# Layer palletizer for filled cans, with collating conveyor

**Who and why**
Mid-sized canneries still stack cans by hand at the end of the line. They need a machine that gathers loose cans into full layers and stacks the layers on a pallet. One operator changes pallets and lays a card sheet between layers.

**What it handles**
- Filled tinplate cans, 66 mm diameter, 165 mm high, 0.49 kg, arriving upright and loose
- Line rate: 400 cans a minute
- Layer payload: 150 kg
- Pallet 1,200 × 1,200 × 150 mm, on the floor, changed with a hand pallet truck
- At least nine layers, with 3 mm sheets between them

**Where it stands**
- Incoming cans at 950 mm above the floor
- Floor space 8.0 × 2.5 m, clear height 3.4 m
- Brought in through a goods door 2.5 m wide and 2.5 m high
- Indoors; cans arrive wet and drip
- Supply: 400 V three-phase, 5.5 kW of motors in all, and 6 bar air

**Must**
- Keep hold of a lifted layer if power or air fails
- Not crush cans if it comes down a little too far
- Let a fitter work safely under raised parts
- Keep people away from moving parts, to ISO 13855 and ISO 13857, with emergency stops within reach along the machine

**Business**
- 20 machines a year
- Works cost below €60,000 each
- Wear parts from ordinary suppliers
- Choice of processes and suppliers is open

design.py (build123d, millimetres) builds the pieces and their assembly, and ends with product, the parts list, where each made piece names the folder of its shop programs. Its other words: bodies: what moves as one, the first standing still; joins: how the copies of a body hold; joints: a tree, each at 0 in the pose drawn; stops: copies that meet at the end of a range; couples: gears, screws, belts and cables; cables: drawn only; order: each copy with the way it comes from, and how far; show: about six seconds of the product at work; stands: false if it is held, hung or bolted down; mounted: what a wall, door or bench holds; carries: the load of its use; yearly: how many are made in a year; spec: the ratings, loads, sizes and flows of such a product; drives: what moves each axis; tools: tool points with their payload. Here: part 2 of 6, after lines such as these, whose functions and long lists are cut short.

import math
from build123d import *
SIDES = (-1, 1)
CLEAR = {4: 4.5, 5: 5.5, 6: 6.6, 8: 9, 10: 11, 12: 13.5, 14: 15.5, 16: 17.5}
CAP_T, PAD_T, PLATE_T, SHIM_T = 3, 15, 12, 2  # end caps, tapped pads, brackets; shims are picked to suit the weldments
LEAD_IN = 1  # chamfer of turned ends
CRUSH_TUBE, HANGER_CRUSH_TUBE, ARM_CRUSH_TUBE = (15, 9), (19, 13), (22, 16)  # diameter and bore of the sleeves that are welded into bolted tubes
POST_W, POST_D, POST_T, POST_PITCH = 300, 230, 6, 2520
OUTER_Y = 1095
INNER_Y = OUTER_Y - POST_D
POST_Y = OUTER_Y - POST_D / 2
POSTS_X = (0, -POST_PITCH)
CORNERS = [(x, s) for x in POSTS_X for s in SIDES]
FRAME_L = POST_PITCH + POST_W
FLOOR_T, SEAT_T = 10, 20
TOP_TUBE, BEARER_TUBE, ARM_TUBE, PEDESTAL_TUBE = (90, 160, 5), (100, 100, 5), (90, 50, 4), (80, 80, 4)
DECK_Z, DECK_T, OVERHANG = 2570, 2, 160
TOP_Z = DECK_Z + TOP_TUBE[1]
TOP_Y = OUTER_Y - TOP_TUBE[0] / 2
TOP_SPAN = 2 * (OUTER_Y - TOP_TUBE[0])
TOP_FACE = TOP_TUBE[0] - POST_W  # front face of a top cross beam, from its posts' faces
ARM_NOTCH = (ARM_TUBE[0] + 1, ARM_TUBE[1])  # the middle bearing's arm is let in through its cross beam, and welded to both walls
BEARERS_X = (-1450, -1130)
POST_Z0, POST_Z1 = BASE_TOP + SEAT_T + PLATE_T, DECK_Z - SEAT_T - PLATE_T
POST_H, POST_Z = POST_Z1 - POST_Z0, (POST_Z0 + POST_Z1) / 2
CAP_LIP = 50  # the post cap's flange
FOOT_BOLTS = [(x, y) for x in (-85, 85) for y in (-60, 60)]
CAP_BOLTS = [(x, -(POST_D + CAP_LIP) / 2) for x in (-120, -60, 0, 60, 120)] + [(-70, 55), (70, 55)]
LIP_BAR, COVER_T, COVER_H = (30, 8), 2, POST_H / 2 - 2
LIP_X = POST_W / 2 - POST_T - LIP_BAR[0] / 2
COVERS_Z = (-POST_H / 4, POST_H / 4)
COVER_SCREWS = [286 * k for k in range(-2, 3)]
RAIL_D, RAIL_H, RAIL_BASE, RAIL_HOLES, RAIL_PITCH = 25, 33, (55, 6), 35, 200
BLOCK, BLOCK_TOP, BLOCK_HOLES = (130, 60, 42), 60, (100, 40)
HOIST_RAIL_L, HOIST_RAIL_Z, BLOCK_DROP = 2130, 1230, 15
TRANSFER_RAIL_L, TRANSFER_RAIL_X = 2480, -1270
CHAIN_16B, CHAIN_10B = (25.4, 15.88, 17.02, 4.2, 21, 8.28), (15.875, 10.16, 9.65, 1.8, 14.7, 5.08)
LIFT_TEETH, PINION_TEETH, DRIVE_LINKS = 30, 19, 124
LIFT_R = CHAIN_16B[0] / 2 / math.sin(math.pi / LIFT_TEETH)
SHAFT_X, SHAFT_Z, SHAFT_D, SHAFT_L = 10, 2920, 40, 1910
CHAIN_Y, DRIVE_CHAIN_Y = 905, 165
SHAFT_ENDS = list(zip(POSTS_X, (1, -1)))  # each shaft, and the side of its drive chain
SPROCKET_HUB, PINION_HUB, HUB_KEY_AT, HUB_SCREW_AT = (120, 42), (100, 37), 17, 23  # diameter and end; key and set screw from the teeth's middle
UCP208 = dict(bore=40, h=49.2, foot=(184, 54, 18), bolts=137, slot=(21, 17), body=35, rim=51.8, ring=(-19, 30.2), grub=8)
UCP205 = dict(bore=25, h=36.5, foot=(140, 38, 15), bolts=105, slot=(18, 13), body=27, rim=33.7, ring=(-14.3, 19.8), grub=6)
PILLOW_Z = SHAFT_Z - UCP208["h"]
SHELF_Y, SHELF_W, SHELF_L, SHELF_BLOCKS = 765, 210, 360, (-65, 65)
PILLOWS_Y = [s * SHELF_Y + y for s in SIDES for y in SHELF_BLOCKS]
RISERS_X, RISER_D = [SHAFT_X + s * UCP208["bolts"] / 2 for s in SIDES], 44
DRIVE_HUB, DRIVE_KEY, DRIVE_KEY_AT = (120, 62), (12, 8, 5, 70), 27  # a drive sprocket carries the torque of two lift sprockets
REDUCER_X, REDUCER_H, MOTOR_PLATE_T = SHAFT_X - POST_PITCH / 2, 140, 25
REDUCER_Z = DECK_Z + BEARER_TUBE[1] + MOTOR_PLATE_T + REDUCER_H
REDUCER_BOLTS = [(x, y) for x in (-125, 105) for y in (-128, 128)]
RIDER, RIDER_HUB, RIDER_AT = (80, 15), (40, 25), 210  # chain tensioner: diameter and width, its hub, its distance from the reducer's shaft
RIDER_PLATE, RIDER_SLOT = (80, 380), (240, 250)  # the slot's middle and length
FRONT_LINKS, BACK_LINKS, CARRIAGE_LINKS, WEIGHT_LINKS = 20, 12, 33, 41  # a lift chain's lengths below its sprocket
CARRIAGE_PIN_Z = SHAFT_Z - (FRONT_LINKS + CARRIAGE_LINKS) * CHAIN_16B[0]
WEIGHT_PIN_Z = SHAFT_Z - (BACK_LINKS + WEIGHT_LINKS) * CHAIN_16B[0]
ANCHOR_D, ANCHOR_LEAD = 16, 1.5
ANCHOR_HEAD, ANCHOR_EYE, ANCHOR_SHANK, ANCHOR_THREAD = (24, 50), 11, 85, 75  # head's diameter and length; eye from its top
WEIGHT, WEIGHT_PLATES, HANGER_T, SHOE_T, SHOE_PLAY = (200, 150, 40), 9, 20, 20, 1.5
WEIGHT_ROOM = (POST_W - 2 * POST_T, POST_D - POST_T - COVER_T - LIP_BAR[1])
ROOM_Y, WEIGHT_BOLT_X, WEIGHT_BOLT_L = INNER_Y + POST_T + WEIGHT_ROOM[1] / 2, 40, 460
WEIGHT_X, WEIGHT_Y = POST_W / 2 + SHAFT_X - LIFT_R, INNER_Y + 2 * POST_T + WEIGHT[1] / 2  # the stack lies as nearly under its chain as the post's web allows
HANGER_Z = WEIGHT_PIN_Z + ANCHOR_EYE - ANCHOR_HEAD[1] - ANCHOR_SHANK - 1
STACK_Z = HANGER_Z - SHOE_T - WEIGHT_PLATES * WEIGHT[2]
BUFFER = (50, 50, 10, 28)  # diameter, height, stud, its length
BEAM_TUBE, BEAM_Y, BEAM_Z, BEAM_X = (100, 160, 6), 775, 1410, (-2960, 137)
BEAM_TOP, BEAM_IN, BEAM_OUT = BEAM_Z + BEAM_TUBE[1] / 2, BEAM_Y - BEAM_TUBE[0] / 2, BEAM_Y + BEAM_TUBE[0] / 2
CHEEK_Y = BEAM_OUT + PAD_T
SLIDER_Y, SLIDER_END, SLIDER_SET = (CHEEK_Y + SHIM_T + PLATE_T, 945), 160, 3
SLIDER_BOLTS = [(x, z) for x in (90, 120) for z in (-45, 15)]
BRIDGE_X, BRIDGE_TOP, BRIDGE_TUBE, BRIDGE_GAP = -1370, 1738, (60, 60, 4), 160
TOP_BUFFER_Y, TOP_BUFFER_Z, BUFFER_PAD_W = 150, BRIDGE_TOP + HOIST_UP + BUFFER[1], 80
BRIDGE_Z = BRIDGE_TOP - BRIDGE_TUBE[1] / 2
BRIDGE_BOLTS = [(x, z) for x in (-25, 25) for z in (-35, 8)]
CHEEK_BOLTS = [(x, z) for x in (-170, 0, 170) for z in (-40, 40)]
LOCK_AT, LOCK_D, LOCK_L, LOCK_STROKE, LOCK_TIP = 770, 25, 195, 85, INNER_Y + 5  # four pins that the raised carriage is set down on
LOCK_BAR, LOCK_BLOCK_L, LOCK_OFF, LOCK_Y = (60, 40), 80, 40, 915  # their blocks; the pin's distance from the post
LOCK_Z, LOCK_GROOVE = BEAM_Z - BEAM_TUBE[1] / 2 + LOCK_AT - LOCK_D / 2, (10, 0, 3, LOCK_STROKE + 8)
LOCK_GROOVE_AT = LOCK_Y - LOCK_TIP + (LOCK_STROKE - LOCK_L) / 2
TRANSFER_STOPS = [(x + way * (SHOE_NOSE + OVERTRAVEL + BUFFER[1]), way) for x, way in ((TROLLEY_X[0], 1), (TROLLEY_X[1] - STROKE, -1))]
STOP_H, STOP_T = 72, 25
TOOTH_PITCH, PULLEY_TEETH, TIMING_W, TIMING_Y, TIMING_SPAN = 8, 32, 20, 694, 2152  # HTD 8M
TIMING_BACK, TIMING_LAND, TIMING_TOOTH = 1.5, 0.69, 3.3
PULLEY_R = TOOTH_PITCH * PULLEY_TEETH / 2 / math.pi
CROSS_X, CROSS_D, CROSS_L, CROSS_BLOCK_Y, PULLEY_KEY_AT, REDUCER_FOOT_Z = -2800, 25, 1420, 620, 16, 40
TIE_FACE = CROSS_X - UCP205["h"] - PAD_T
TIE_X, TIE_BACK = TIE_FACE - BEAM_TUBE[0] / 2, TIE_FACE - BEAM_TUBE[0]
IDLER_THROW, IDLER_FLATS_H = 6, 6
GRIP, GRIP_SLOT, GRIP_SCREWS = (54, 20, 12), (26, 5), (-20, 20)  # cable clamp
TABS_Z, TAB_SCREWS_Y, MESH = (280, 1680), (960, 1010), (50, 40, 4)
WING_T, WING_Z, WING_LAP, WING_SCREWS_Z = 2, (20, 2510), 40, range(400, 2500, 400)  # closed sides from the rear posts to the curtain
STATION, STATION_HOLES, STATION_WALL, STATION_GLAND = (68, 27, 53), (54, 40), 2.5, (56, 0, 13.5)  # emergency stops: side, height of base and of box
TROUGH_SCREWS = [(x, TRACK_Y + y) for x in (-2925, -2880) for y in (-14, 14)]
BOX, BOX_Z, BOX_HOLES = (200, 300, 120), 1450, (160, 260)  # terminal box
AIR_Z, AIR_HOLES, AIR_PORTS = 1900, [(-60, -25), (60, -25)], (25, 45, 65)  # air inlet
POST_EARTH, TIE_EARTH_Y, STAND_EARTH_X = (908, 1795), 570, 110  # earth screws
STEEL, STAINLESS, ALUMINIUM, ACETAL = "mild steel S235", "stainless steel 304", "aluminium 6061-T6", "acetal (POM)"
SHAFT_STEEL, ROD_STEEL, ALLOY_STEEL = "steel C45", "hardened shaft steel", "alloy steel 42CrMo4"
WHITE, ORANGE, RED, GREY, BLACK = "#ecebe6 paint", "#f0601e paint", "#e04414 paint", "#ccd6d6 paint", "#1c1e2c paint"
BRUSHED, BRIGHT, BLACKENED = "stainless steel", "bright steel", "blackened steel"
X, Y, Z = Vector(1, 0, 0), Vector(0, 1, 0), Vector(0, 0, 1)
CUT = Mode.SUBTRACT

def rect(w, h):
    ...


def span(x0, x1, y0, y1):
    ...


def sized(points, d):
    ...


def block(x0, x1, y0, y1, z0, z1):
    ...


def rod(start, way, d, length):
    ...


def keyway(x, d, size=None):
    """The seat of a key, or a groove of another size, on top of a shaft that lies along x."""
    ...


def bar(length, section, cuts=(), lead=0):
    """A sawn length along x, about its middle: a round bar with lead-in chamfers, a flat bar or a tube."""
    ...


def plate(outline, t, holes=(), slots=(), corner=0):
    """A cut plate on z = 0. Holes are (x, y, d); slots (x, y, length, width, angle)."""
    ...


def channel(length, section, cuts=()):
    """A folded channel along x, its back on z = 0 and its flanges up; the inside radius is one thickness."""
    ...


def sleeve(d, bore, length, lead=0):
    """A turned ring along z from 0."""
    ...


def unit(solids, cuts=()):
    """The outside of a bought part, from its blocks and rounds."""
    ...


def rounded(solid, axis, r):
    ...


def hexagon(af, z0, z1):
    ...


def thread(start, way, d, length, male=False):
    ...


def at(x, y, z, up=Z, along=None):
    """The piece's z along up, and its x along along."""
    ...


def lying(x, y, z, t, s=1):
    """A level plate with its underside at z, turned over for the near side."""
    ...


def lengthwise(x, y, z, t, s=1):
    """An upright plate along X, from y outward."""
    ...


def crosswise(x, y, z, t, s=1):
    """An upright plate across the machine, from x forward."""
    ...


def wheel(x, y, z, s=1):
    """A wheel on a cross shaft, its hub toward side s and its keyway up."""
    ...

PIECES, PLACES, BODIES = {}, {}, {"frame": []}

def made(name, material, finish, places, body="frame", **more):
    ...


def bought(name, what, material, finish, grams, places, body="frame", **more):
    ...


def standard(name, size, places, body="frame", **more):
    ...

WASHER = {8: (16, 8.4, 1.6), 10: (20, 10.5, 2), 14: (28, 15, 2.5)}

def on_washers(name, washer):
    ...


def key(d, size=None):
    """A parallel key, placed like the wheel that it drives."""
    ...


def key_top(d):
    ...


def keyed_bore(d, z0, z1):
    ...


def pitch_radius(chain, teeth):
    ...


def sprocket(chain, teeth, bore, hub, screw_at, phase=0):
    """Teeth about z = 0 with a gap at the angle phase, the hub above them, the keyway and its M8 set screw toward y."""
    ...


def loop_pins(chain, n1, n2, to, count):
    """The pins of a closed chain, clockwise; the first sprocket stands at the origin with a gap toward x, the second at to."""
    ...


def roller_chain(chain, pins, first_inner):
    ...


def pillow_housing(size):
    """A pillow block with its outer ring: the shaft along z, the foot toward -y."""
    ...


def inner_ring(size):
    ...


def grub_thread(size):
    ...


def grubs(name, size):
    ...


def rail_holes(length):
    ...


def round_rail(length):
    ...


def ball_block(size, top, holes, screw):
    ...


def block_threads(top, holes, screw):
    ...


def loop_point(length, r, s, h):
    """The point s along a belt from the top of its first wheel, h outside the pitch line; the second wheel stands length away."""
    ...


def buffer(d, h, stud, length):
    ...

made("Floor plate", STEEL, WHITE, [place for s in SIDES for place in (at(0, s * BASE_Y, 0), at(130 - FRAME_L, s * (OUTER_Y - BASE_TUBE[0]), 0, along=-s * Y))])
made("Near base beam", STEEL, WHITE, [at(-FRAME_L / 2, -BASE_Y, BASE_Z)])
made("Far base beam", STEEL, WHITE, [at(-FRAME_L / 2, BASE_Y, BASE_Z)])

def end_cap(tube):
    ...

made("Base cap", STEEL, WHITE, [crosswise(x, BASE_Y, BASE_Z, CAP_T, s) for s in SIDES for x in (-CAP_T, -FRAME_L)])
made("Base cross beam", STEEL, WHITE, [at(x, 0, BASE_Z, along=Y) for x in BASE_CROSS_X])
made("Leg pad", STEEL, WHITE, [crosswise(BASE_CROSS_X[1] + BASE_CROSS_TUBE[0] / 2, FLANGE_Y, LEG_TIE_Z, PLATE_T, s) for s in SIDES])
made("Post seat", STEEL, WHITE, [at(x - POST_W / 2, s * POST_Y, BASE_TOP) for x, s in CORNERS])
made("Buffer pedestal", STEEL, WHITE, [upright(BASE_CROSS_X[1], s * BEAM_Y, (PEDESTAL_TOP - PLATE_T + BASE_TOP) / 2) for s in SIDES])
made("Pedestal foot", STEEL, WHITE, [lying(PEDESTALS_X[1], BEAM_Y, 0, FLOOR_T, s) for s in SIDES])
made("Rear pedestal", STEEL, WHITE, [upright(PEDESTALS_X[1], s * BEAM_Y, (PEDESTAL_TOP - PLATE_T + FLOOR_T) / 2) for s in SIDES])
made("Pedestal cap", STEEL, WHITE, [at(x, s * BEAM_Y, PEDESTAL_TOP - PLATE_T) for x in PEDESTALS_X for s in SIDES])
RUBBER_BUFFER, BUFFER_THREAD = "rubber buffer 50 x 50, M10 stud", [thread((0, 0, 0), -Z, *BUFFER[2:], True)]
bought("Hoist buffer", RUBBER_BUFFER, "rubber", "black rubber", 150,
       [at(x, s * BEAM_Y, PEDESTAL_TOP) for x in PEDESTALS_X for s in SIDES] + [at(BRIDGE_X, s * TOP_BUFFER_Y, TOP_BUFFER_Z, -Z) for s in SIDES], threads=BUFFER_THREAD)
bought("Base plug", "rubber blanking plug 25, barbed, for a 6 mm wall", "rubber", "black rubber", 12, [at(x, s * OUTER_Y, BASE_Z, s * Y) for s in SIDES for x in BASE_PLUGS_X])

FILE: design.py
# Posts: folded channels, open to the outside behind two covers

def post(x, s):
    def tap(face, y, z, d):
        return rod((z - POST_Z, face * s * POST_W / 2, y - INNER_Y), -face * s * Y, d, POST_T)

    taps = [tap(1, CHAIN_Y + y, HOIST_RAIL_Z + z, 6) for z, y in rail_holes(HOIST_RAIL_L)]
    taps += [tap(1 if x else -1, y, z, 6) for y in TAB_SCREWS_Y for z in TABS_Z]
    if x:  # wing
        taps += [rod((z - POST_Z, s * (WING_LAP - POST_W / 2), 0), Z, 6, POST_T) for z in WING_SCREWS_Z]
    if x and s < 0:  # emergency stop
        taps += [tap(-1, POST_Y + y, BOX_Z + z, 4) for z, y in rect(*STATION_HOLES)]
    if x and s > 0:  # terminal box, air inlet and earth screw
        taps += [tap(-1, POST_Y + y, BOX_Z + z, 6) for y, z in rect(*BOX_HOLES)] + [tap(-1, POST_Y + y, AIR_Z + z, 6) for y, z in AIR_HOLES] + [tap(-1, *POST_EARTH, 6)]
    return channel(POST_H, (POST_W, POST_D - COVER_T, POST_T), taps)


POST_PLACES = [at(x - POST_W / 2, s * INNER_Y, POST_Z, s * Y, Z) for x, s in CORNERS]


def make_near_front_post():
    return post(*CORNERS[0])


made("Near front post", STEEL, WHITE, POST_PLACES[0:1])


def make_far_front_post():
    return post(*CORNERS[1])


made("Far front post", STEEL, WHITE, POST_PLACES[1:2])


def make_near_rear_post():
    return post(*CORNERS[2])


made("Near rear post", STEEL, WHITE, POST_PLACES[2:3])


def make_far_rear_post():
    return post(*CORNERS[3])


made("Far rear post", STEEL, WHITE, POST_PLACES[3:4])


def make_post_foot():
    return plate(rect(POST_W, POST_D), PLATE_T, sized(FOOT_BOLTS, CLEAR[16]), corner=3)


made("Post foot", STEEL, WHITE, [at(x - POST_W / 2, s * POST_Y, POST_Z0 - PLATE_T) for x, s in CORNERS])


def post_top(t, d):
    window = (POST_W / 2 + SHAFT_X - LIFT_R, CHAIN_Y - POST_Y, 66, 46, 90)  # the chain runs down to the counterweight
    return plate(span(-POST_W / 2, POST_W / 2, -POST_D / 2 - CAP_LIP, POST_D / 2), t, sized(CAP_BOLTS, d), [window], corner=3)


def make_post_cap():
    return post_top(PLATE_T, CLEAR[16])


made("Post cap", STEEL, WHITE, [lying(x - POST_W / 2, POST_Y, POST_Z1, PLATE_T, s) for x, s in CORNERS])


def make_post_lip():
    return bar(POST_H, LIP_BAR, [rod((z + u, 0, LIP_BAR[1] / 2), -Z, 6, LIP_BAR[1]) for z in COVERS_Z for u in COVER_SCREWS])


made("Post lip", STEEL, WHITE, [at(x - POST_W / 2 + i * LIP_X, s * (OUTER_Y - COVER_T - LIP_BAR[1] / 2), POST_Z, s * Y, Z) for x, s in CORNERS for i in SIDES])

COVER_HOLES = [(u, i * LIP_X) for u in COVER_SCREWS for i in SIDES]


def make_post_cover():
    return plate(rect(COVER_H, POST_W - 2), COVER_T, sized(COVER_HOLES, CLEAR[6]), corner=3)


made("Post cover", STEEL, WHITE, [at(x - POST_W / 2, s * (OUTER_Y - COVER_T), POST_Z + z, s * Y, Z) for x, s in CORNERS for z in COVERS_Z])
standard("Cover screw", "ISO7380 M6x8", [p * Pos(u, v, COVER_T) for p in PLACES["Post cover"] for u, v in COVER_HOLES], finish=BLACKENED)
standard("Foot bolt", "ISO4017 M16x30", [p * Pos(x, y, PLATE_T) for p in PLACES["Post foot"] for x, y in FOOT_BOLTS])
standard("Cap bolt", "ISO4017 M16x30", [at(x - POST_W / 2 + u, s * (POST_Y + v), POST_Z1, -Z) for x, s in CORNERS for u, v in CAP_BOLTS], finish=BLACKENED)

HOIST_GUIDE = "supported round rail SBR25, 2130 long, with open linear ball block SBR25LUU"


def make_hoist_rail():
    return round_rail(HOIST_RAIL_L)


bought("Hoist rail", HOIST_GUIDE, "bearing steel", "chrome", 11100, [at(x, s * CHAIN_Y, HOIST_RAIL_Z, X, Z) for x, s in CORNERS])
standard("Hoist rail screw", "ISO4762 M6x12", [p * Pos(x, y, RAIL_BASE[1]) for p in PLACES["Hoist rail"] for x, y in rail_holes(HOIST_RAIL_L)], finish=BLACKENED)


# Carriage locks. For work under the carriage or on its drive the pins are pushed in, and the beams are lowered onto them.

LOCKS = ["near front lock", "far front lock", "near rear lock", "far rear lock"]
LOCK_SEATS = [(x - POST_W - LOCK_OFF, s) for x, s in CORNERS]


def make_lock_block():
    y = LOCK_OFF - LOCK_BAR[0] / 2
    return bar(LOCK_BLOCK_L, LOCK_BAR, [rod((-LOCK_BLOCK_L / 2, y, 0), X, LOCK_D + 0.5, LOCK_BLOCK_L), rod((0, y, 0), -Z, 8, LOCK_BAR[1])])


made("Lock block", STEEL, WHITE, [at(x - POST_W - LOCK_BAR[0] / 2, s * LOCK_Y, LOCK_Z, along=Y) for x, s in CORNERS])


def make_lock_pin():
    """A star knob runs in its groove: it ends the stroke both ways, and clamps the pin."""
    return bar(LOCK_L, LOCK_D, [keyway(LOCK_GROOVE_AT, LOCK_D, LOCK_GROOVE)], lead=LEAD_IN)


made("Lock pin", SHAFT_STEEL, "zinc steel", [at(x, s * (LOCK_TIP + LOCK_L / 2), LOCK_Z, -Z, s * Y) for x, s in LOCK_SEATS], LOCKS)


# Counterweights

WEIGHTS = ["near front weight", "far front weight", "near rear weight", "far rear weight"]
WEIGHT_HOLES = [(i * WEIGHT_BOLT_X - WEIGHT_X, 0) for i in SIDES]
STACKS = [(x - POST_W / 2 + WEIGHT_X, s) for x, s in CORNERS]
HANGER_EYE, SOLE_Z = (0, CHAIN_Y - WEIGHT_Y), STACK_Z - SHOE_T - SEAT_T


def make_weight_sole():
    return plate(rect(*WEIGHT[:2]), SEAT_T, sized(WEIGHT_HOLES, 16), corner=10)


made("Weight sole", STEEL, BLACK, [at(x, s * WEIGHT_Y, SOLE_Z) for x, s in STACKS], WEIGHTS, threads=[thread((*hole, 0), Z, 16, SEAT_T) for hole in WEIGHT_HOLES])


def make_weight_plate():
    return plate(rect(*WEIGHT[:2]), WEIGHT[2], sized(WEIGHT_HOLES, CLEAR[16]), corner=10)


made("Weight plate", STEEL, BLACK, [at(x, s * WEIGHT_Y, STACK_Z + k * WEIGHT[2]) for x, s in STACKS for k in range(WEIGHT_PLATES)], WEIGHTS)


def make_weight_shoe():
    """Half a guide plate, which slides on the post's web, flange and lip; one corner clears the rail's screws."""
    x, y = WEIGHT_ROOM[0] / 2 - SHOE_PLAY, WEIGHT_ROOM[1] / 2 - SHOE_PLAY
    return plate([(0, -y), (x - 10, -y), (x - 10, -55), (x, -45), (x, y), (0, y)], SHOE_T, [(WEIGHT_BOLT_X, WEIGHT_Y - ROOM_Y, CLEAR[16])])


made("Weight shoe", ACETAL, "white plastic", [at(x - POST_W / 2, s * ROOM_Y, z - SHOE_T * (i == s), i * s * Z, i * X) for x, s in CORNERS for z in (STACK_Z, HANGER_Z) for i in SIDES], WEIGHTS)


def make_weight_hanger():
    return plate(rect(*WEIGHT[:2]), HANGER_T, [*sized(WEIGHT_HOLES, CLEAR[16]), (*HANGER_EYE, ANCHOR_D)], corner=10)


made("Weight hanger", STEEL, BLACK, [lying(x, WEIGHT_Y, HANGER_Z, HANGER_T, s) for x, s in STACKS], WEIGHTS, threads=[thread((*HANGER_EYE, 0), Z, ANCHOR_D, HANGER_T)])
standard("Weight bolt", f"ROD M16x{WEIGHT_BOLT_L}", [at(x + u, s * WEIGHT_Y, SOLE_Z + WEIGHT_BOLT_L) for x, s in STACKS for u, _ in WEIGHT_HOLES], WEIGHTS)
standard("Weight nut", "ISO4032 M16", [at(x + u, s * WEIGHT_Y, HANGER_Z + HANGER_T) for x, s in STACKS for u, _ in WEIGHT_HOLES], WEIGHTS)


def make_chain_anchor():
    """An M16 eye bolt for a 16B connecting link, its shank along z from 0."""
    d, length = ANCHOR_HEAD
    with BuildPart() as piece:
        add(rod((0, 0, 0), Z, ANCHOR_D, ANCHOR_SHANK))
        add(rod((0, 0, ANCHOR_SHANK), Z, d, length))
        ends = piece.edges().filter_by(GeomType.CIRCLE).sort_by(Axis.Z)
        chamfer([ends[0], ends[-1]], ANCHOR_LEAD)
        add(rod((0, -d, ANCHOR_SHANK + length - ANCHOR_EYE), Y, 8.5, 2 * d), mode=CUT)
    return piece.part


ANCHOR_DROP = ANCHOR_SHANK + ANCHOR_HEAD[1] - ANCHOR_EYE
made("Chain anchor", ALLOY_STEEL, "zinc steel", [at(x + SHAFT_X + r, s * CHAIN_Y, z - ANCHOR_DROP) for r, z in ((-LIFT_R, WEIGHT_PIN_Z), (LIFT_R, CARRIAGE_PIN_Z)) for x, s in CORNERS],
     WEIGHTS + 4 * ["carriage"], threads=[thread((0, 0, 0), Z, ANCHOR_D, ANCHOR_THREAD, True)])
standard("Weight lock nut", "ISO4032 M16", [at(x + SHAFT_X - LIFT_R, s * CHAIN_Y, HANGER_Z + HANGER_T) for x, s in CORNERS], WEIGHTS)


# Top frame

def make_top_beam():
    return bar(FRAME_L + OVERHANG - 2 * CAP_T, TOP_TUBE, [rod((0, 0, 0), Z, 7, TOP_TUBE[1])])  # vent


made("Top beam", STEEL, WHITE, [at((OVERHANG - FRAME_L) / 2, s * TOP_Y, DECK_Z + TOP_TUBE[1] / 2) for s in SIDES])


def make_top_cap():
    return end_cap(TOP_TUBE)


made("Top cap", STEEL, WHITE, [crosswise(x, TOP_Y, DECK_Z + TOP_TUBE[1] / 2, CAP_T, s) for s in SIDES for x in (OVERHANG - CAP_T, -FRAME_L)])


def make_top_cross_beam():
    (w, h, _), (length, depth) = TOP_TUBE, ARM_NOTCH
    notch = block(-length / 2, length / 2, -w / 2, w / 2, h / 2 - depth, h / 2)
    return bar(TOP_SPAN, TOP_TUBE, [notch, rod((TOP_SPAN / 4, 0, 0), Z, 7, h)])  # and a vent


made("Top cross beam", STEEL, WHITE, [at(x + TOP_FACE - TOP_TUBE[0] / 2, 0, DECK_Z + TOP_TUBE[1] / 2, along=Y) for x in POSTS_X])


def make_deck_bearer():
    return bar(TOP_SPAN, BEARER_TUBE, [rod((TOP_SPAN / 4, 0, 0), Z, 7, BEARER_TUBE[1])])  # vent


made("Deck bearer", STEEL, WHITE, [at(x, 0, DECK_Z + BEARER_TUBE[1] / 2, along=Y) for x in BEARERS_X])


def make_buffer_pad():
    x0, x1 = (x - BRIDGE_X - i * BEARER_TUBE[0] / 2 for x, i in zip(BEARERS_X, SIDES))
    return plate(span(x0, x1, -BUFFER_PAD_W / 2, BUFFER_PAD_W / 2), PAD_T, [(0, 0, BUFFER[2])], corner=3)


made("Buffer pad", STEEL, WHITE, [at(BRIDGE_X, s * TOP_BUFFER_Y, TOP_BUFFER_Z) for s in SIDES])


def make_top_seat():
    return post_top(SEAT_T, 16)


made("Top seat", STEEL, WHITE, [lying(x - POST_W / 2, POST_Y, DECK_Z - SEAT_T, SEAT_T, s) for x, s in CORNERS])


def make_deck_sheet():
    """Half the deck, notched for the posts and the rear chain."""
    back, front, notch = 15 - FRAME_L, TOP_FACE - 15, INNER_Y - CAP_LIP - 10
    rear_notch, front_notch = OVERHANG + 10 - POST_PITCH, -POST_W - 10
    outline = [(back, 1), (front, 1), (front, notch), (front_notch, notch), (front_notch, OUTER_Y - 15), (rear_notch, OUTER_Y - 15), (rear_notch, notch), (back, notch)]
    return plate(outline, DECK_T, [(BRIDGE_X, TOP_BUFFER_Y, BUFFER[0] + 20)], corner=3)


made("Deck sheet", STEEL, "#a39c96 paint", [lying(0, 0, DECK_Z - DECK_T, DECK_T, s) for s in SIDES])


def make_bearing_shelf():
    return plate(span(TOP_FACE, TOP_FACE + SHELF_L, -SHELF_W / 2, SHELF_W / 2), PAD_T, [(x, y, CLEAR[14]) for x in RISERS_X for y in SHELF_BLOCKS], corner=3)


made("Bearing shelf", STEEL, WHITE, [at(x, s * SHELF_Y, TOP_Z - PAD_T) for x, s in CORNERS])


def make_shelf_gusset():
    return plate([(0, -135), (SHELF_L - 10, -20), (SHELF_L - 10, 0), (0, 0)], PLATE_T)


made("Shelf gusset", STEEL, WHITE, [lengthwise(x + TOP_FACE, SHELF_Y - PLATE_T / 2, TOP_Z - PAD_T, PLATE_T, s) for x, s in CORNERS])

ARM_X = (TOP_FACE - TOP_TUBE[0] + CAP_T, TOP_FACE + SHELF_L + 20)
ARM_L, ARM_MID = ARM_X[1] - ARM_X[0], sum(ARM_X) / 2


def make_bearing_arm():
    h = ARM_TUBE[1]
    return bar(ARM_L, ARM_TUBE, [rod((x - ARM_MID, 0, h / 2), -Z, ARM_CRUSH_TUBE[0], h) for x in RISERS_X] + [rod((-ARM_L / 6, 0, 0), Z, 7, h)])  # and a vent


made("Bearing arm", STEEL, WHITE, [at(x + ARM_MID, 0, TOP_Z - ARM_TUBE[1] / 2) for x in POSTS_X])


def make_arm_sleeve():
    return sleeve(*ARM_CRUSH_TUBE, ARM_TUBE[1])


made("Arm sleeve", STEEL, WHITE, [at(x + u, 0, TOP_Z - ARM_TUBE[1]) for x in POSTS_X for u in RISERS_X])


def make_arm_cap():
    return end_cap(ARM_TUBE)


made("Arm cap", STEEL, WHITE, [crosswise(x + u, 0, TOP_Z - ARM_TUBE[1] / 2, CAP_T) for x in POSTS_X for u in (ARM_X[0] - CAP_T, ARM_X[1])])


def make_motor_plate():
    x0, x1 = (x - REDUCER_X for x in BEARERS_X)
    return plate(span(x0 - 30, x1 + 30, -170, 170), MOTOR_PLATE_T, sized(REDUCER_BOLTS, 12), corner=10)


made("Motor plate", STEEL, WHITE, [at(REDUCER_X, 0, DECK_Z + BEARER_TUBE[1])])


# Hoist drive

def make_riser():
    return sleeve(RISER_D, CLEAR[14], PILLOW_Z - TOP_Z, lead=LEAD_IN)


SHELF_RISERS = [(x + u, y) for x in POSTS_X for u in RISERS_X for y in PILLOWS_Y]
ARM_RISERS = [(x + u, 0) for x in POSTS_X for u in RISERS_X]
PILLOW_TOP = PILLOW_Z + UCP208["foot"][2]
made("Riser", STEEL, BLACK, [at(x, y, TOP_Z) for x, y in SHELF_RISERS + ARM_RISERS])
standard("Pillow washer", "ISO7089 M14", [at(x, y, PILLOW_TOP) for x, y in SHELF_RISERS + ARM_RISERS])
standard("Shelf bolt", "ISO4017 M14x200", [at(x, y, PILLOW_TOP + WASHER[14][2], along=Y) for x, y in SHELF_RISERS], finish=BLACKENED)
standard("Arm bolt", "ISO4017 M14x230", [at(x, y, PILLOW_TOP + WASHER[14][2], along=Y) for x, y in ARM_RISERS])
standard("Pillow nut", "ISO7040 M14", [at(x, y, TOP_Z - PAD_T, -Z) for x, y in SHELF_RISERS] + [at(x, y, TOP_Z - ARM_TUBE[1], -Z) for x, y in ARM_RISERS])

HOIST_BEARING = "cast pillow bearing with grub screw, bore 40, centre height 49.2, foot as UCP208"
HOIST_SHAFTS = ["front shaft", "rear shaft"]


def make_pillow_block():
    return pillow_housing(UCP208)


bought("Pillow block", HOIST_BEARING, "cast iron", BLACK, 1720, [wheel(x + SHAFT_X, y, SHAFT_Z, -1 if y > 0 else 1) for x in POSTS_X for y in sorted([0, *PILLOWS_Y])])


def make_pillow_ring():
    return inner_ring(UCP208)


bought("Pillow ring", HOIST_BEARING, "bearing steel 100Cr6", BRIGHT, 280, PLACES["Pillow block"], HOIST_SHAFTS, threads=grub_thread(UCP208))
standard("Pillow grub screw", "ISO4026 M8x8", grubs("Pillow ring", UCP208), HOIST_SHAFTS)

LIFT_KEYS_Y, DRIVE_KEY_Y = [s * (CHAIN_Y + HUB_KEY_AT) for s in SIDES], DRIVE_CHAIN_Y + DRIVE_KEY_AT


def make_hoist_shaft():
    return bar(SHAFT_L, SHAFT_D, [keyway(x, SHAFT_D) for x in LIFT_KEYS_Y] + [keyway(DRIVE_KEY_Y, SHAFT_D, DRIVE_KEY)])


made("Hoist shaft", SHAFT_STEEL, BRIGHT, [at(x + SHAFT_X, 0, SHAFT_Z, along=s * Y) for x, s in SHAFT_ENDS], HOIST_SHAFTS)

LIFT_CHAIN, SPROCKET_30 = "roller chain 16B-1, simplex, 121 pitches with two connecting links", "sprocket 16B-1, 30 teeth, bore 40, keyway 12"
HUB_THREAD, PINION_THREAD = ([thread((0, key_top(SHAFT_D), HUB_SCREW_AT), Y, 8, hub[0] / 2 - key_top(SHAFT_D))] for hub in (SPROCKET_HUB, PINION_HUB))
TO_REDUCER = (POST_PITCH / 2, REDUCER_Z - SHAFT_Z)
DRIVE_PINS = loop_pins(CHAIN_16B, LIFT_TEETH, PINION_TEETH, TO_REDUCER, DRIVE_LINKS)


def make_lift_sprocket():
    return sprocket(CHAIN_16B, LIFT_TEETH, SHAFT_D, SPROCKET_HUB, HUB_SCREW_AT)


bought("Lift sprocket", SPROCKET_30, SHAFT_STEEL, BLACKENED, 8200, [wheel(x + SHAFT_X, s * CHAIN_Y, SHAFT_Z, s) for x, s in CORNERS], HOIST_SHAFTS, threads=HUB_THREAD)


def make_drive_sprocket():
    return sprocket(CHAIN_16B, LIFT_TEETH, SHAFT_D, DRIVE_HUB, HUB_SCREW_AT)


bought("Drive sprocket", SPROCKET_30 + ", 70 through the hub", SHAFT_STEEL, BLACKENED, 9800, [wheel(x + SHAFT_X, s * DRIVE_CHAIN_Y, SHAFT_Z, s) for x, s in SHAFT_ENDS], HOIST_SHAFTS, threads=HUB_THREAD)


def make_hoist_key():
    return key(SHAFT_D)


KEYED = [p for k in range(2) for p in (*PLACES["Lift sprocket"][2 * k:2 * k + 2], PLACES["Drive sprocket"][k])]
HUB_SCREW = at(0, key_top(SHAFT_D) + 20, HUB_SCREW_AT, Y)
bought("Hoist key", "round-ended feather key 12 x 8 x 50", SHAFT_STEEL, BRIGHT, 36, [p * Pos(0, 0, HUB_KEY_AT) for p in PLACES["Lift sprocket"]], HOIST_SHAFTS)
standard("Sprocket set screw", "ISO4026 M8x20", [p * HUB_SCREW for p in KEYED], HOIST_SHAFTS)


def make_drive_key():
    return key(SHAFT_D, DRIVE_KEY)


bought("Drive key", "round-ended feather key 12 x 8 x 70", SHAFT_STEEL, BRIGHT, 51, [p * Pos(0, 0, DRIVE_KEY_AT) for p in PLACES["Drive sprocket"]], HOIST_SHAFTS)


def make_motor_sprocket():
    pin = DRIVE_PINS[DRIVE_LINKS // 2 - PINION_TEETH // 2] - Vector(TO_REDUCER)
    return sprocket(CHAIN_16B, PINION_TEETH, SHAFT_D, PINION_HUB, HUB_SCREW_AT, math.degrees(math.atan2(pin.Y, pin.X)))


bought("Motor sprocket", "sprocket 16B-1, 19 teeth, bore 40, keyway 12", SHAFT_STEEL, BLACKENED, 3600, [wheel(REDUCER_X, s * DRIVE_CHAIN_Y, REDUCER_Z, s) for _, s in SHAFT_ENDS], "hoist output", threads=PINION_THREAD)
standard("Motor set screw", "ISO4026 M8x20", [p * HUB_SCREW for p in PLACES["Motor sprocket"]], "hoist output")


def make_drive_chain():
    return roller_chain(CHAIN_16B, DRIVE_PINS, True)


bought("Drive chain", "roller chain 16B-1, simplex, 124 pitches", "steel", BLACKENED, 8500, PLACES["Drive sprocket"])

# Each drive chain's slack strand, the front one's lower and the rear one's upper, runs over a rider.
# Raised by 135 in its slot, it takes up two pitches
PINION_R, RIDER_SHARE = pitch_radius(CHAIN_16B, PINION_TEETH), RIDER_AT / TO_REDUCER[0]
SLACK_STRANDS = [(REDUCER_X + s * RIDER_AT, s, REDUCER_Z - TO_REDUCER[1] * RIDER_SHARE - s * (PINION_R + (LIFT_R - PINION_R) * RIDER_SHARE)) for _, s in SHAFT_ENDS]


def make_rider_bracket():
    w, h = RIDER_PLATE
    return plate(span(-w / 2, w / 2, 0, h), PLATE_T, slots=[(0, *RIDER_SLOT, CLEAR[10], 90)], corner=3)


made("Rider bracket", STEEL, WHITE, [lengthwise(x, DRIVE_CHAIN_Y + RIDER_HUB[1], DECK_Z + z, PLATE_T, s) for (x, s, _), z in zip(SLACK_STRANDS, (10, BEARER_TUBE[1]))])


def make_chain_rider():
    d, w = RIDER
    return unit([rod((0, 0, -w / 2), Z, d, w), rod((0, 0, 0), Z, *RIDER_HUB)], [rod((0, 0, -w), Z, 10.5, w + RIDER_HUB[1])])


bought("Chain rider", "round chain rider for 16B-1, UHMW-PE on a steel sleeve, bore 10.5", "HDPE", "black plastic", 130,
       [at(x, s * DRIVE_CHAIN_Y, z - (CHAIN_16B[1] + RIDER[0]) / 2 - 0.5, s * Y) for x, s, z in SLACK_STRANDS])
standard("Rider bolt", "ISO4017 M10x65", [p * at(0, 0, -RIDER[1] / 2, -Z) for p in PLACES["Chain rider"]])
standard("Rider washer", "ISO7089 M10", [p * Pos(0, 0, RIDER_HUB[1] + PLATE_T) for p in PLACES["Chain rider"]])
standard("Rider nut", "ISO7040 M10", on_washers("Rider washer", WASHER[10]))


def hanging(x, first, last):
    """Pins of a lift chain, counted down from the level of its shaft."""
    return [Vector(x, -k * CHAIN_16B[0]) for k in range(first, last + 1)]


def make_lift_chain():
    wrap = [Vector(LIFT_R, 0).rotate(Axis.Z, k * 360 / LIFT_TEETH) for k in range(1, LIFT_TEETH // 2)]
    return roller_chain(CHAIN_16B, hanging(LIFT_R, 0, FRONT_LINKS)[::-1] + wrap + hanging(-LIFT_R, 0, BACK_LINKS), True)


bought("Lift chain", LIFT_CHAIN, "steel", BLACKENED, 3500, [wheel(x + SHAFT_X, s * CHAIN_Y, SHAFT_Z, -1) for x, s in CORNERS])


def make_carriage_chain():
    return roller_chain(CHAIN_16B, hanging(LIFT_R, FRONT_LINKS, FRONT_LINKS + CARRIAGE_LINKS), False)


bought("Carriage chain", LIFT_CHAIN, "steel", BLACKENED, 2260, PLACES["Lift chain"], "carriage")


def make_weight_chain():
    return roller_chain(CHAIN_16B, hanging(-LIFT_R, BACK_LINKS, BACK_LINKS + WEIGHT_LINKS), False)


bought("Weight chain", LIFT_CHAIN, "steel", BLACKENED, 2950, PLACES["Lift chain"], WEIGHTS)

HOIST_DRIVE = "servo gearmotor 400 V 3 kW 1500 rpm with thermal protector, helical-bevel reducer 40:1, spring brake 32 N m 24 V, multi-turn absolute encoder"
ON_REDUCER = [at(REDUCER_X, 0, REDUCER_Z)]


def make_hoist_reducer():
    case = [rounded(block(-150, 130, -110, 110, -130, 110), Axis.Y, 25), block(-150, 130, -145, 145, -REDUCER_H, 20 - REDUCER_H), rod((0, -125, 0), Y, 110, 250)]
    room = [block(-130, 110, -85, 85, -110, 95), rod((0, -125, 0), Y, 45.1, 250), rod((-130, 0, 0), -X, 40, 20)]
    return unit(case, room + [rod((x, y, -REDUCER_H), Z, CLEAR[12], 20) for x, y in REDUCER_BOLTS])


bought("Hoist reducer", HOIST_DRIVE, "cast iron", "#5b6770 paint", 30000, ON_REDUCER)
standard("Reducer screw", "ISO4762 M12x40", [at(REDUCER_X + x, y, REDUCER_Z - REDUCER_H + 20) for x, y in REDUCER_BOLTS])


def make_hoist_output():
    """The double-ended shaft with its keys and its last wheel."""
    end = DRIVE_CHAIN_Y + SPROCKET_HUB[1] + 3
    keys = [wheel(0, s * (DRIVE_CHAIN_Y + HUB_KEY_AT), 0, s) * key(SHAFT_D) for s in SIDES]
    return unit([rod((0, -end, 0), Y, SHAFT_D, 2 * end), rod((0, -156, 0), Y, 45, 312), rod((0, 20, 0), Y, 170, 30), *keys])


bought("Hoist output", HOIST_DRIVE, "steel", BRIGHT, 9000, ON_REDUCER, "hoist output")


def make_hoist_motor():
    shell = [rounded(block(-370, -150, -90, 90, -90, 90), Axis.X, 22), rod((-330, 0, 0), Z, 36, 120)]  # 180 flange, power socket
    return unit(shell, [rod((-170, 0, 0), -X, 160, 180), rod((-150, 0, 0), -X, 35.1, 220)])


bought("Hoist motor", HOIST_DRIVE, "aluminium", "black paint", 6000, ON_REDUCER)


def make_hoist_stator():
    return unit([rod((-195, 0, 0), -X, 160, 130)], [rod((-195, 0, 0), -X, 92, 130)])


bought("Hoist stator", HOIST_DRIVE, "copper", "copper", 9000, ON_REDUCER)


def make_hoist_rotor():
    return unit([rod((-50, 0, 0), -X, 38, 40), rod((-90, 0, 0), -X, 35, 340), rod((-200, 0, 0), -X, 90, 120), rod((-430, 0, 0), -X, 10, 25)])


bought("Hoist rotor", HOIST_DRIVE, "steel", BRIGHT, 6500, ON_REDUCER, "hoist rotor")


def make_hoist_brake():
    return unit([rod((-370, 0, 0), -X, 148, 62)], [rod((-370, 0, 0), -X, 35.4, 62)])


bought("Hoist brake", HOIST_DRIVE, "steel", "black paint", 4500, ON_REDUCER)


def make_hoist_encoder():
    return unit([rod((-432, 0, 0), -X, 100, 40), rod((-452, 0, 0), Z, 24, 75)], [rod((-432, 0, 0), -X, 10.2, 25)])


bought("Hoist encoder", HOIST_DRIVE, "aluminium", "red plastic", 450, ON_REDUCER)


# Carriage

BEAM_MID = sum(BEAM_X) / 2


def make_carriage_beam():
    taps = [rod((TRANSFER_RAIL_X - BEAM_MID + x, y, 0), Z, 6, BEAM_TUBE[1]) for x, y in rail_holes(TRANSFER_RAIL_L)]
    return bar(BEAM_X[1] - BEAM_X[0], BEAM_TUBE, taps)


made("Carriage beam", STEEL, ORANGE, [at(BEAM_MID, s * BEAM_Y, BEAM_Z) for s in SIDES], "carriage")


def make_carriage_cap():
    return end_cap(BEAM_TUBE)


made("Carriage cap", STEEL, ORANGE, [crosswise(x, BEAM_Y, BEAM_Z, CAP_T, s) for s in SIDES for x in (BEAM_X[1], BEAM_X[0] - CAP_T)], "carriage")


def make_carriage_tie():
    taps = [rod((TIE_EARTH_Y, 0, 0), Y, 6, BEAM_TUBE[0]), *[rod((y, TIE_X - x, 0), Z, 6, BEAM_TUBE[1]) for x, y in TROUGH_SCREWS]]
    return bar(2 * BEAM_IN, BEAM_TUBE, [rod((0, 0, 0), -Z, 7, BEAM_TUBE[1]), *taps])


made("Carriage tie", STEEL, ORANGE, [at(TIE_X, 0, BEAM_Z, along=Y)], "carriage")

SLIDER_PAD = span(BLOCK_TOP, BEAM_X[1], -65, 65)


def make_slider_pad():
    return plate(SLIDER_PAD, PAD_T, sized(SLIDER_BOLTS, 10), corner=3)


made("Slider pad", STEEL, ORANGE, [lengthwise(x, BEAM_OUT, BEAM_Z, PAD_T, s) for s in SIDES for x in POSTS_X], "carriage")


def make_cheek_pad():
    return plate(rect(420, 130), PAD_T, sized(CHEEK_BOLTS, 10), corner=3)


made("Cheek pad", STEEL, ORANGE, [lengthwise(BRIDGE_X, BEAM_OUT, BEAM_Z, PAD_T, s) for s in SIDES], "carriage")


def make_bridge_cheek():
    h, top = BEAM_TUBE[1] / 2, BRIDGE_TOP - BEAM_Z
    holes = CHEEK_BOLTS + [(x, z + BRIDGE_Z - BEAM_Z) for x, z in BRIDGE_BOLTS]
    return plate([(-235, -h), (235, -h), (235, h), (120, top), (-120, top), (-235, h)], PLATE_T, sized(holes, CLEAR[10]), corner=5)


made("Bridge cheek", STEEL, ORANGE, [lengthwise(BRIDGE_X, CHEEK_Y, BEAM_Z, PLATE_T, s) for s in SIDES], "carriage")
standard("Cheek screw", "ISO4762 M10x25", [at(BRIDGE_X + x, s * (CHEEK_Y + PLATE_T), z0 + z, s * Y) for s in SIDES for z0, holes in ((BEAM_Z, CHEEK_BOLTS), (BRIDGE_Z, BRIDGE_BOLTS)) for x, z in holes], "carriage", finish=BLACKENED)


def make_bridge_tube():
    return bar(2 * BEAM_OUT, BRIDGE_TUBE, [rod((0, 0, 0), -Z, 7, BRIDGE_TUBE[1])])


made("Bridge tube", STEEL, ORANGE, [at(BRIDGE_X + i * BRIDGE_GAP / 2, 0, BRIDGE_Z, along=Y) for i in SIDES], "carriage")


def make_bridge_end():
    return plate(span(-118, 118, -60, BRIDGE_TUBE[1] / 2), PAD_T, sized(BRIDGE_BOLTS, 10), corner=3)


made("Bridge end", STEEL, ORANGE, [lengthwise(BRIDGE_X, BEAM_OUT, BRIDGE_Z, PAD_T, s) for s in SIDES], "carriage")


def make_strike_pad():
    return plate(rect(BRIDGE_GAP - BRIDGE_TUBE[0], BUFFER_PAD_W), PAD_T, [(u, 0, 6) for u in GRIP_SCREWS], corner=3)


made("Strike pad", STEEL, ORANGE, [at(BRIDGE_X, s * TOP_BUFFER_Y, BRIDGE_TOP, -Z) for s in SIDES], "carriage")


def make_hoist_block():
    return ball_block(BLOCK, BLOCK_TOP, BLOCK_HOLES, 6)


bought("Hoist block", HOIST_GUIDE, "aluminium", "aluminium", 900, [at(x, s * CHAIN_Y, BEAM_Z - BLOCK_DROP, X, Z) for x, s in CORNERS], "carriage", threads=block_threads(BLOCK_TOP, BLOCK_HOLES, 6))
standard("Hoist block screw", "ISO4762 M6x25", [p * Pos(x, y, BLOCK_TOP + PLATE_T) for p in PLACES["Hoist block"] for x, y in rect(*BLOCK_HOLES)], "carriage")


def make_slider_back():
    h = BEAM_TUBE[1] / 2
    return plate(span(*SLIDER_Y, -h, h), PLATE_T, [(CHAIN_Y + y, z - BLOCK_DROP, CLEAR[6]) for z, y in rect(*BLOCK_HOLES)])


made("Slider back", STEEL, WHITE, [crosswise(x + BLOCK_TOP, 0, BEAM_Z, PLATE_T, s) for x, s in CORNERS], "carriage")


def make_slider_cheek():
    """Its slots and its shim bring the block in line with the rail."""
    h = BEAM_TUBE[1] / 2
    return plate(span(BLOCK_TOP, SLIDER_END, -h, h), PLATE_T, slots=[(x, z, CLEAR[10] + 2 * SLIDER_SET, CLEAR[10], 0) for x, z in SLIDER_BOLTS])


made("Slider cheek", STEEL, WHITE, [lengthwise(x, CHEEK_Y + SHIM_T, BEAM_Z, PLATE_T, s) for x, s in CORNERS], "carriage")

standard("Slider washer", "ISO7089 M10", [at(x + u, s * SLIDER_Y[0], BEAM_Z + z, s * Y) for x, s in CORNERS for u, z in SLIDER_BOLTS], "carriage")
standard("Slider screw", "ISO4762 M10x30", on_washers("Slider washer", WASHER[10]), "carriage")


def make_slider_shim():
    return plate(SLIDER_PAD, SHIM_T, sized(SLIDER_BOLTS, CLEAR[10]), corner=3)


made("Slider shim", STAINLESS, BRUSHED, [lengthwise(x, CHEEK_Y, BEAM_Z, SHIM_T, s) for x, s in CORNERS], "carriage")


def make_slider_shelf():
    return plate(span(BLOCK_TOP + PLATE_T, SLIDER_END, *SLIDER_Y), PLATE_T, [(SHAFT_X + LIFT_R, CHAIN_Y, CLEAR[16])])


made("Slider shelf", STEEL, WHITE, [lying(x, 0, BEAM_TOP - PLATE_T, PLATE_T, s) for x, s in CORNERS], "carriage")
standard("Anchor nut", "ISO4032 M16", [at(x + SHAFT_X + LIFT_R, s * CHAIN_Y, z, up) for z, up in ((BEAM_TOP, Z), (BEAM_TOP - PLATE_T, -Z)) for x, s in CORNERS], "carriage")


def make_slider_gusset():
    return plate([(0, -40), (10, -40), (SLIDER_END - BLOCK_TOP - PLATE_T, -10), (SLIDER_END - BLOCK_TOP - PLATE_T, 0), (0, 0)], 8)


made("Slider gusset", STEEL, WHITE, [lengthwise(x + BLOCK_TOP + PLATE_T, SLIDER_Y[1] - 8, BEAM_TOP - PLATE_T, 8, s) for x, s in CORNERS], "carriage")

TRANSFER_GUIDE = "supported round rail SBR25, 2480 long, with two open tandem linear ball units 25, self-aligning, steel load plates, 6400 N for 100 km"


def make_transfer_rail():
    return round_rail(TRANSFER_RAIL_L)


bought("Transfer rail", TRANSFER_GUIDE, "bearing steel", "chrome", 13700, [at(TRANSFER_RAIL_X, s * BEAM_Y, BEAM_TOP) for s in SIDES], "carriage")
standard("Transfer rail screw", "ISO4762 M6x12", [p * Pos(x, y, RAIL_BASE[1]) for p in PLACES["Transfer rail"] for x, y in rail_holes(TRANSFER_RAIL_L)], "carriage")


def make_stop_lug():
    r = BUFFER[0] / 2
    return plate([(-40, 0), (40, 0), (r, STOP_H + r), (-r, STOP_H + r)], STOP_T, [(0, STOP_H, BUFFER[2])], corner=2)


made("Stop lug", STEEL, BLACK, [crosswise(x - STOP_T * (way < 0), BEAM_Y, BEAM_TOP, STOP_T, s) for s in SIDES for x, way in TRANSFER_STOPS], "carriage")


def make_transfer_buffer():
    return buffer(*BUFFER)


bought("Transfer buffer", RUBBER_BUFFER, "rubber", "black rubber", 150, [at(x, s * BEAM_Y, BEAM_TOP + STOP_H, -way * X) for s in SIDES for x, way in TRANSFER_STOPS], "carriage", threads=BUFFER_THREAD)


# Transfer drive

DRIVE_PAD_HOLES = [(s * UCP205["bolts"] / 2, 0) for s in SIDES]


def make_drive_pad():
    return plate(rect(140, 60), PAD_T, sized(DRIVE_PAD_HOLES, 10), corner=3)


made("Drive pad", STEEL, ORANGE, [at(TIE_FACE, s * CROSS_BLOCK_Y, BEAM_Z, X, Z) for s in SIDES] + [at(TIE_FACE, 0, BEAM_Z + REDUCER_FOOT_Z, X)], "carriage")
standard("Drive pad washer", "ISO7089 M10", [p * Pos(x, y, PAD_T + UCP205["foot"][2]) for p in PLACES["Drive pad"] for x, y in DRIVE_PAD_HOLES], "carriage")
standard("Drive pad screw", "ISO4762 M10x30", on_washers("Drive pad washer", WASHER[10]), "carriage")

CROSS_BEARING = "cast pillow bearing with grub screw, bore 25, centre height 36.5, foot as UCP205"


def make_cross_bearing():
    return pillow_housing(UCP205)


bought("Cross bearing", CROSS_BEARING, "cast iron", BLACK, 680, [at(CROSS_X, s * CROSS_BLOCK_Y, BEAM_Z, -s * Y, -s * Z) for s in SIDES], "carriage")


def make_cross_ring():
    return inner_ring(UCP205)


bought("Cross ring", CROSS_BEARING, "bearing steel 100Cr6", BRIGHT, 100, PLACES["Cross bearing"], "cross shaft", threads=grub_thread(UCP205))
standard("Cross grub screw", "ISO4026 M6x6", grubs("Cross ring", UCP205), "cross shaft")

CROSS_KEYS = (PULLEY_KEY_AT - TIMING_Y, 0, TIMING_Y - PULLEY_KEY_AT)


def make_cross_shaft():
    return bar(CROSS_L, CROSS_D, [keyway(x, CROSS_D) for x in CROSS_KEYS])


made("Cross shaft", SHAFT_STEEL, BRIGHT, [at(CROSS_X, 0, BEAM_Z, along=Y)], "cross shaft")


def make_cross_key():
    return key(CROSS_D)


bought("Cross key", "round-ended feather key 8 x 7 x 25", SHAFT_STEEL, BRIGHT, 10, [wheel(CROSS_X, y, BEAM_Z) for y in CROSS_KEYS], "cross shaft")

TRANSFER_DRIVE = "servo gearmotor 400 V 1 kW 3000 rpm with thermal protector, right-angle planetary reducer 20:1 with hollow shaft 25, spring brake 4 N m 24 V, absolute encoder"
ON_CROSS_SHAFT = [at(CROSS_X, 0, BEAM_Z)]


def make_transfer_reducer():
    h, foot = UCP205["h"], UCP205["foot"][2]
    return unit([block(-h, h, -38, 38, -40, 110), block(-h, foot - h, -68, 68, REDUCER_FOOT_Z - 28, REDUCER_FOOT_Z + 28)],
                [rod((0, -38, 0), Y, 40.1, 76), rod((0, -26, 0), Y, 64, 52), rod((0, 0, 0), Z, 20, 110), *[rod((-h, y, REDUCER_FOOT_Z), X, CLEAR[10], foot) for y, _ in DRIVE_PAD_HOLES]])


bought("Transfer reducer", TRANSFER_DRIVE, "aluminium", "aluminium", 2600, ON_CROSS_SHAFT, "carriage")


def make_transfer_output():
    return unit([rod((0, 0, -41), Z, 40, 82), rod((0, 0, 9), Z, 60, 16.9), rod((0, 0, -25.9), Z, 50, 6)], keyed_bore(CROSS_D, -41, 41))


bought("Transfer output", TRANSFER_DRIVE, "steel", BRIGHT, 700, [wheel(CROSS_X, 0, BEAM_Z)], "cross shaft")


def make_transfer_motor():
    return unit([rounded(block(-40, 40, -40, 40, 110, 240), Axis.Z, 10), rod((0, 0, 220), Y, 24, 62)], [rod((0, 0, 125), Z, 72, 100), rod((0, 0, 110), Z, 16.1, 130)])  # 80 flange


bought("Transfer motor", TRANSFER_DRIVE, "aluminium", "black paint", 1000, ON_CROSS_SHAFT, "carriage")


def make_transfer_stator():
    return unit([rod((0, 0, 135), Z, 72, 80)], [rod((0, 0, 135), Z, 41, 80)])


bought("Transfer stator", TRANSFER_DRIVE, "copper", "copper", 1400, ON_CROSS_SHAFT, "carriage")


def make_transfer_rotor():
    return unit([rod((0, 0, 21), Z, 16, 275), rod((0, 0, 138), Z, 40, 74)])


bought("Transfer rotor", TRANSFER_DRIVE, "steel", BRIGHT, 900, ON_CROSS_SHAFT, "transfer rotor")


def make_transfer_brake():
    return unit([rounded(block(-40, 40, -40, 40, 240, 280), Axis.Z, 10)], [rod((0, 0, 240), Z, 16.4, 40)])


bought("Transfer brake", TRANSFER_DRIVE, "steel", "black paint", 900, ON_CROSS_SHAFT, "carriage")


def make_transfer_encoder():
    return unit([rod((0, 0, 280), Z, 70, 32), rod((0, 0, 298), Y, 18, 62)], [rod((0, 0, 280), Z, 16.2, 18)])


bought("Transfer encoder", TRANSFER_DRIVE, "aluminium", "black plastic", 200, ON_CROSS_SHAFT, "carriage")

PULLEY_HALF = TIMING_W / 2 + 4


def pulley():
    r = PULLEY_R - TIMING_LAND - 0.05
    with BuildPart() as piece:
        with BuildSketch():
            Circle(r)
            with PolarLocations(r, PULLEY_TEETH):
                SlotOverall(2 * TIMING_TOOTH + 1.2, 5.4, mode=CUT)
        extrude(amount=PULLEY_HALF - 2, both=True)
        add([rod((0, 0, s * PULLEY_HALF), -s * Z, 90, 2) for s in SIDES])  # flanges
    return piece.part


def make_drive_pulley():
    return unit([pulley(), rod((0, 0, 0), Z, 56, 32)], [*keyed_bore(CROSS_D, -PULLEY_HALF, 32), rod((0, 0, 22), Y, 6, 28)])


bought("Drive pulley", "timing pulley HTD 8M, 32 teeth, 20 mm belt, bore 25, keyway 8", "steel", BLACKENED, 1200, [wheel(CROSS_X, s * TIMING_Y, BEAM_Z, -s) for s in SIDES], "cross shaft",
       threads=[thread((0, key_top(CROSS_D), 22), Y, 6, 12.5)])
standard("Pulley set screw", "ISO4026 M6x12", [p * at(0, key_top(CROSS_D) + 12, 22, Y) for p in PLACES["Drive pulley"]], "cross shaft")

IDLER = "toothed tension idler HTD 8M, 32 teeth, on two sealed ball bearings, eccentric hub, bore 12"
IDLER_X, IDLER_HALF = CROSS_X + TIMING_SPAN, BEAM_IN - PAD_T - TIMING_Y


def make_idler_pulley():
    return unit([pulley()], [rod((0, 0, -PULLEY_HALF), Z, 35.1, 2 * PULLEY_HALF), rod((0, 0, -10), Z, 55.1, 20)])


bought("Idler pulley", IDLER, "steel", BLACKENED, 700, [wheel(IDLER_X, s * TIMING_Y, BEAM_Z, -s) for s in SIDES], ["near idler", "far idler"])


def make_idler_hub():
    """Turned by its hexagon about the bolt, it tensions the belt."""
    hub = [rod((0, 0, -IDLER_HALF), Z, 35, 2 * IDLER_HALF), rod((0, 0, -9.95), Z, 55, 19.9), hexagon(30, IDLER_HALF, IDLER_HALF + IDLER_FLATS_H)]
    return unit(hub, [rod((0, IDLER_THROW, -IDLER_HALF), Z, 12.2, 2 * IDLER_HALF + IDLER_FLATS_H)])


bought("Idler hub", IDLER, "bearing steel 100Cr6", BRIGHT, 400, PLACES["Idler pulley"], "carriage")
standard("Idler bolt", "ISO4017 M12x50", [p * Pos(0, IDLER_THROW, IDLER_HALF + IDLER_FLATS_H) for p in PLACES["Idler hub"]], "carriage")


def make_idler_pad():
    return plate(rect(90, 90), PAD_T, [(0, 0, 12)], corner=3)


made("Idler pad", STEEL, ORANGE, [lengthwise(IDLER_X, BEAM_IN - PAD_T, BEAM_Z + IDLER_THROW, PAD_T, s) for s in SIDES], "carriage")

TIMING_SET = "timing belt HTD 8M, 20 wide, 4560 long, with its toothed clamp plate"


def make_transfer_belt():
    tooth = [(-2.2, 0), (-1.2, TIMING_TOOTH), (1.2, TIMING_TOOTH), (2.2, 0)]
    inside = [loop_point(TIMING_SPAN, PULLEY_R, k * TOOTH_PITCH + u, -TIMING_LAND - h) for k in range(2 * TIMING_SPAN // TOOTH_PITCH + PULLEY_TEETH) for u, h in tooth]
    with BuildSketch() as back:
        with Locations((TIMING_SPAN / 2, 0)):
            SlotCenterToCenter(TIMING_SPAN, 2 * (PULLEY_R + TIMING_BACK))
    with BuildPart() as piece:
        extrude(Face(back.wire(), [Wire.make_polygon(inside)]), amount=TIMING_W, dir=Z)
    return piece.part


bought("Transfer belt", TIMING_SET, "rubber", "black rubber", 500, [wheel(CROSS_X, s * TIMING_Y + TIMING_W / 2, BEAM_Z, -1) for s in SIDES], "carriage")

CLAMP_UNDER = BEAM_Z + PULLEY_R - TIMING_LAND - PAD_T
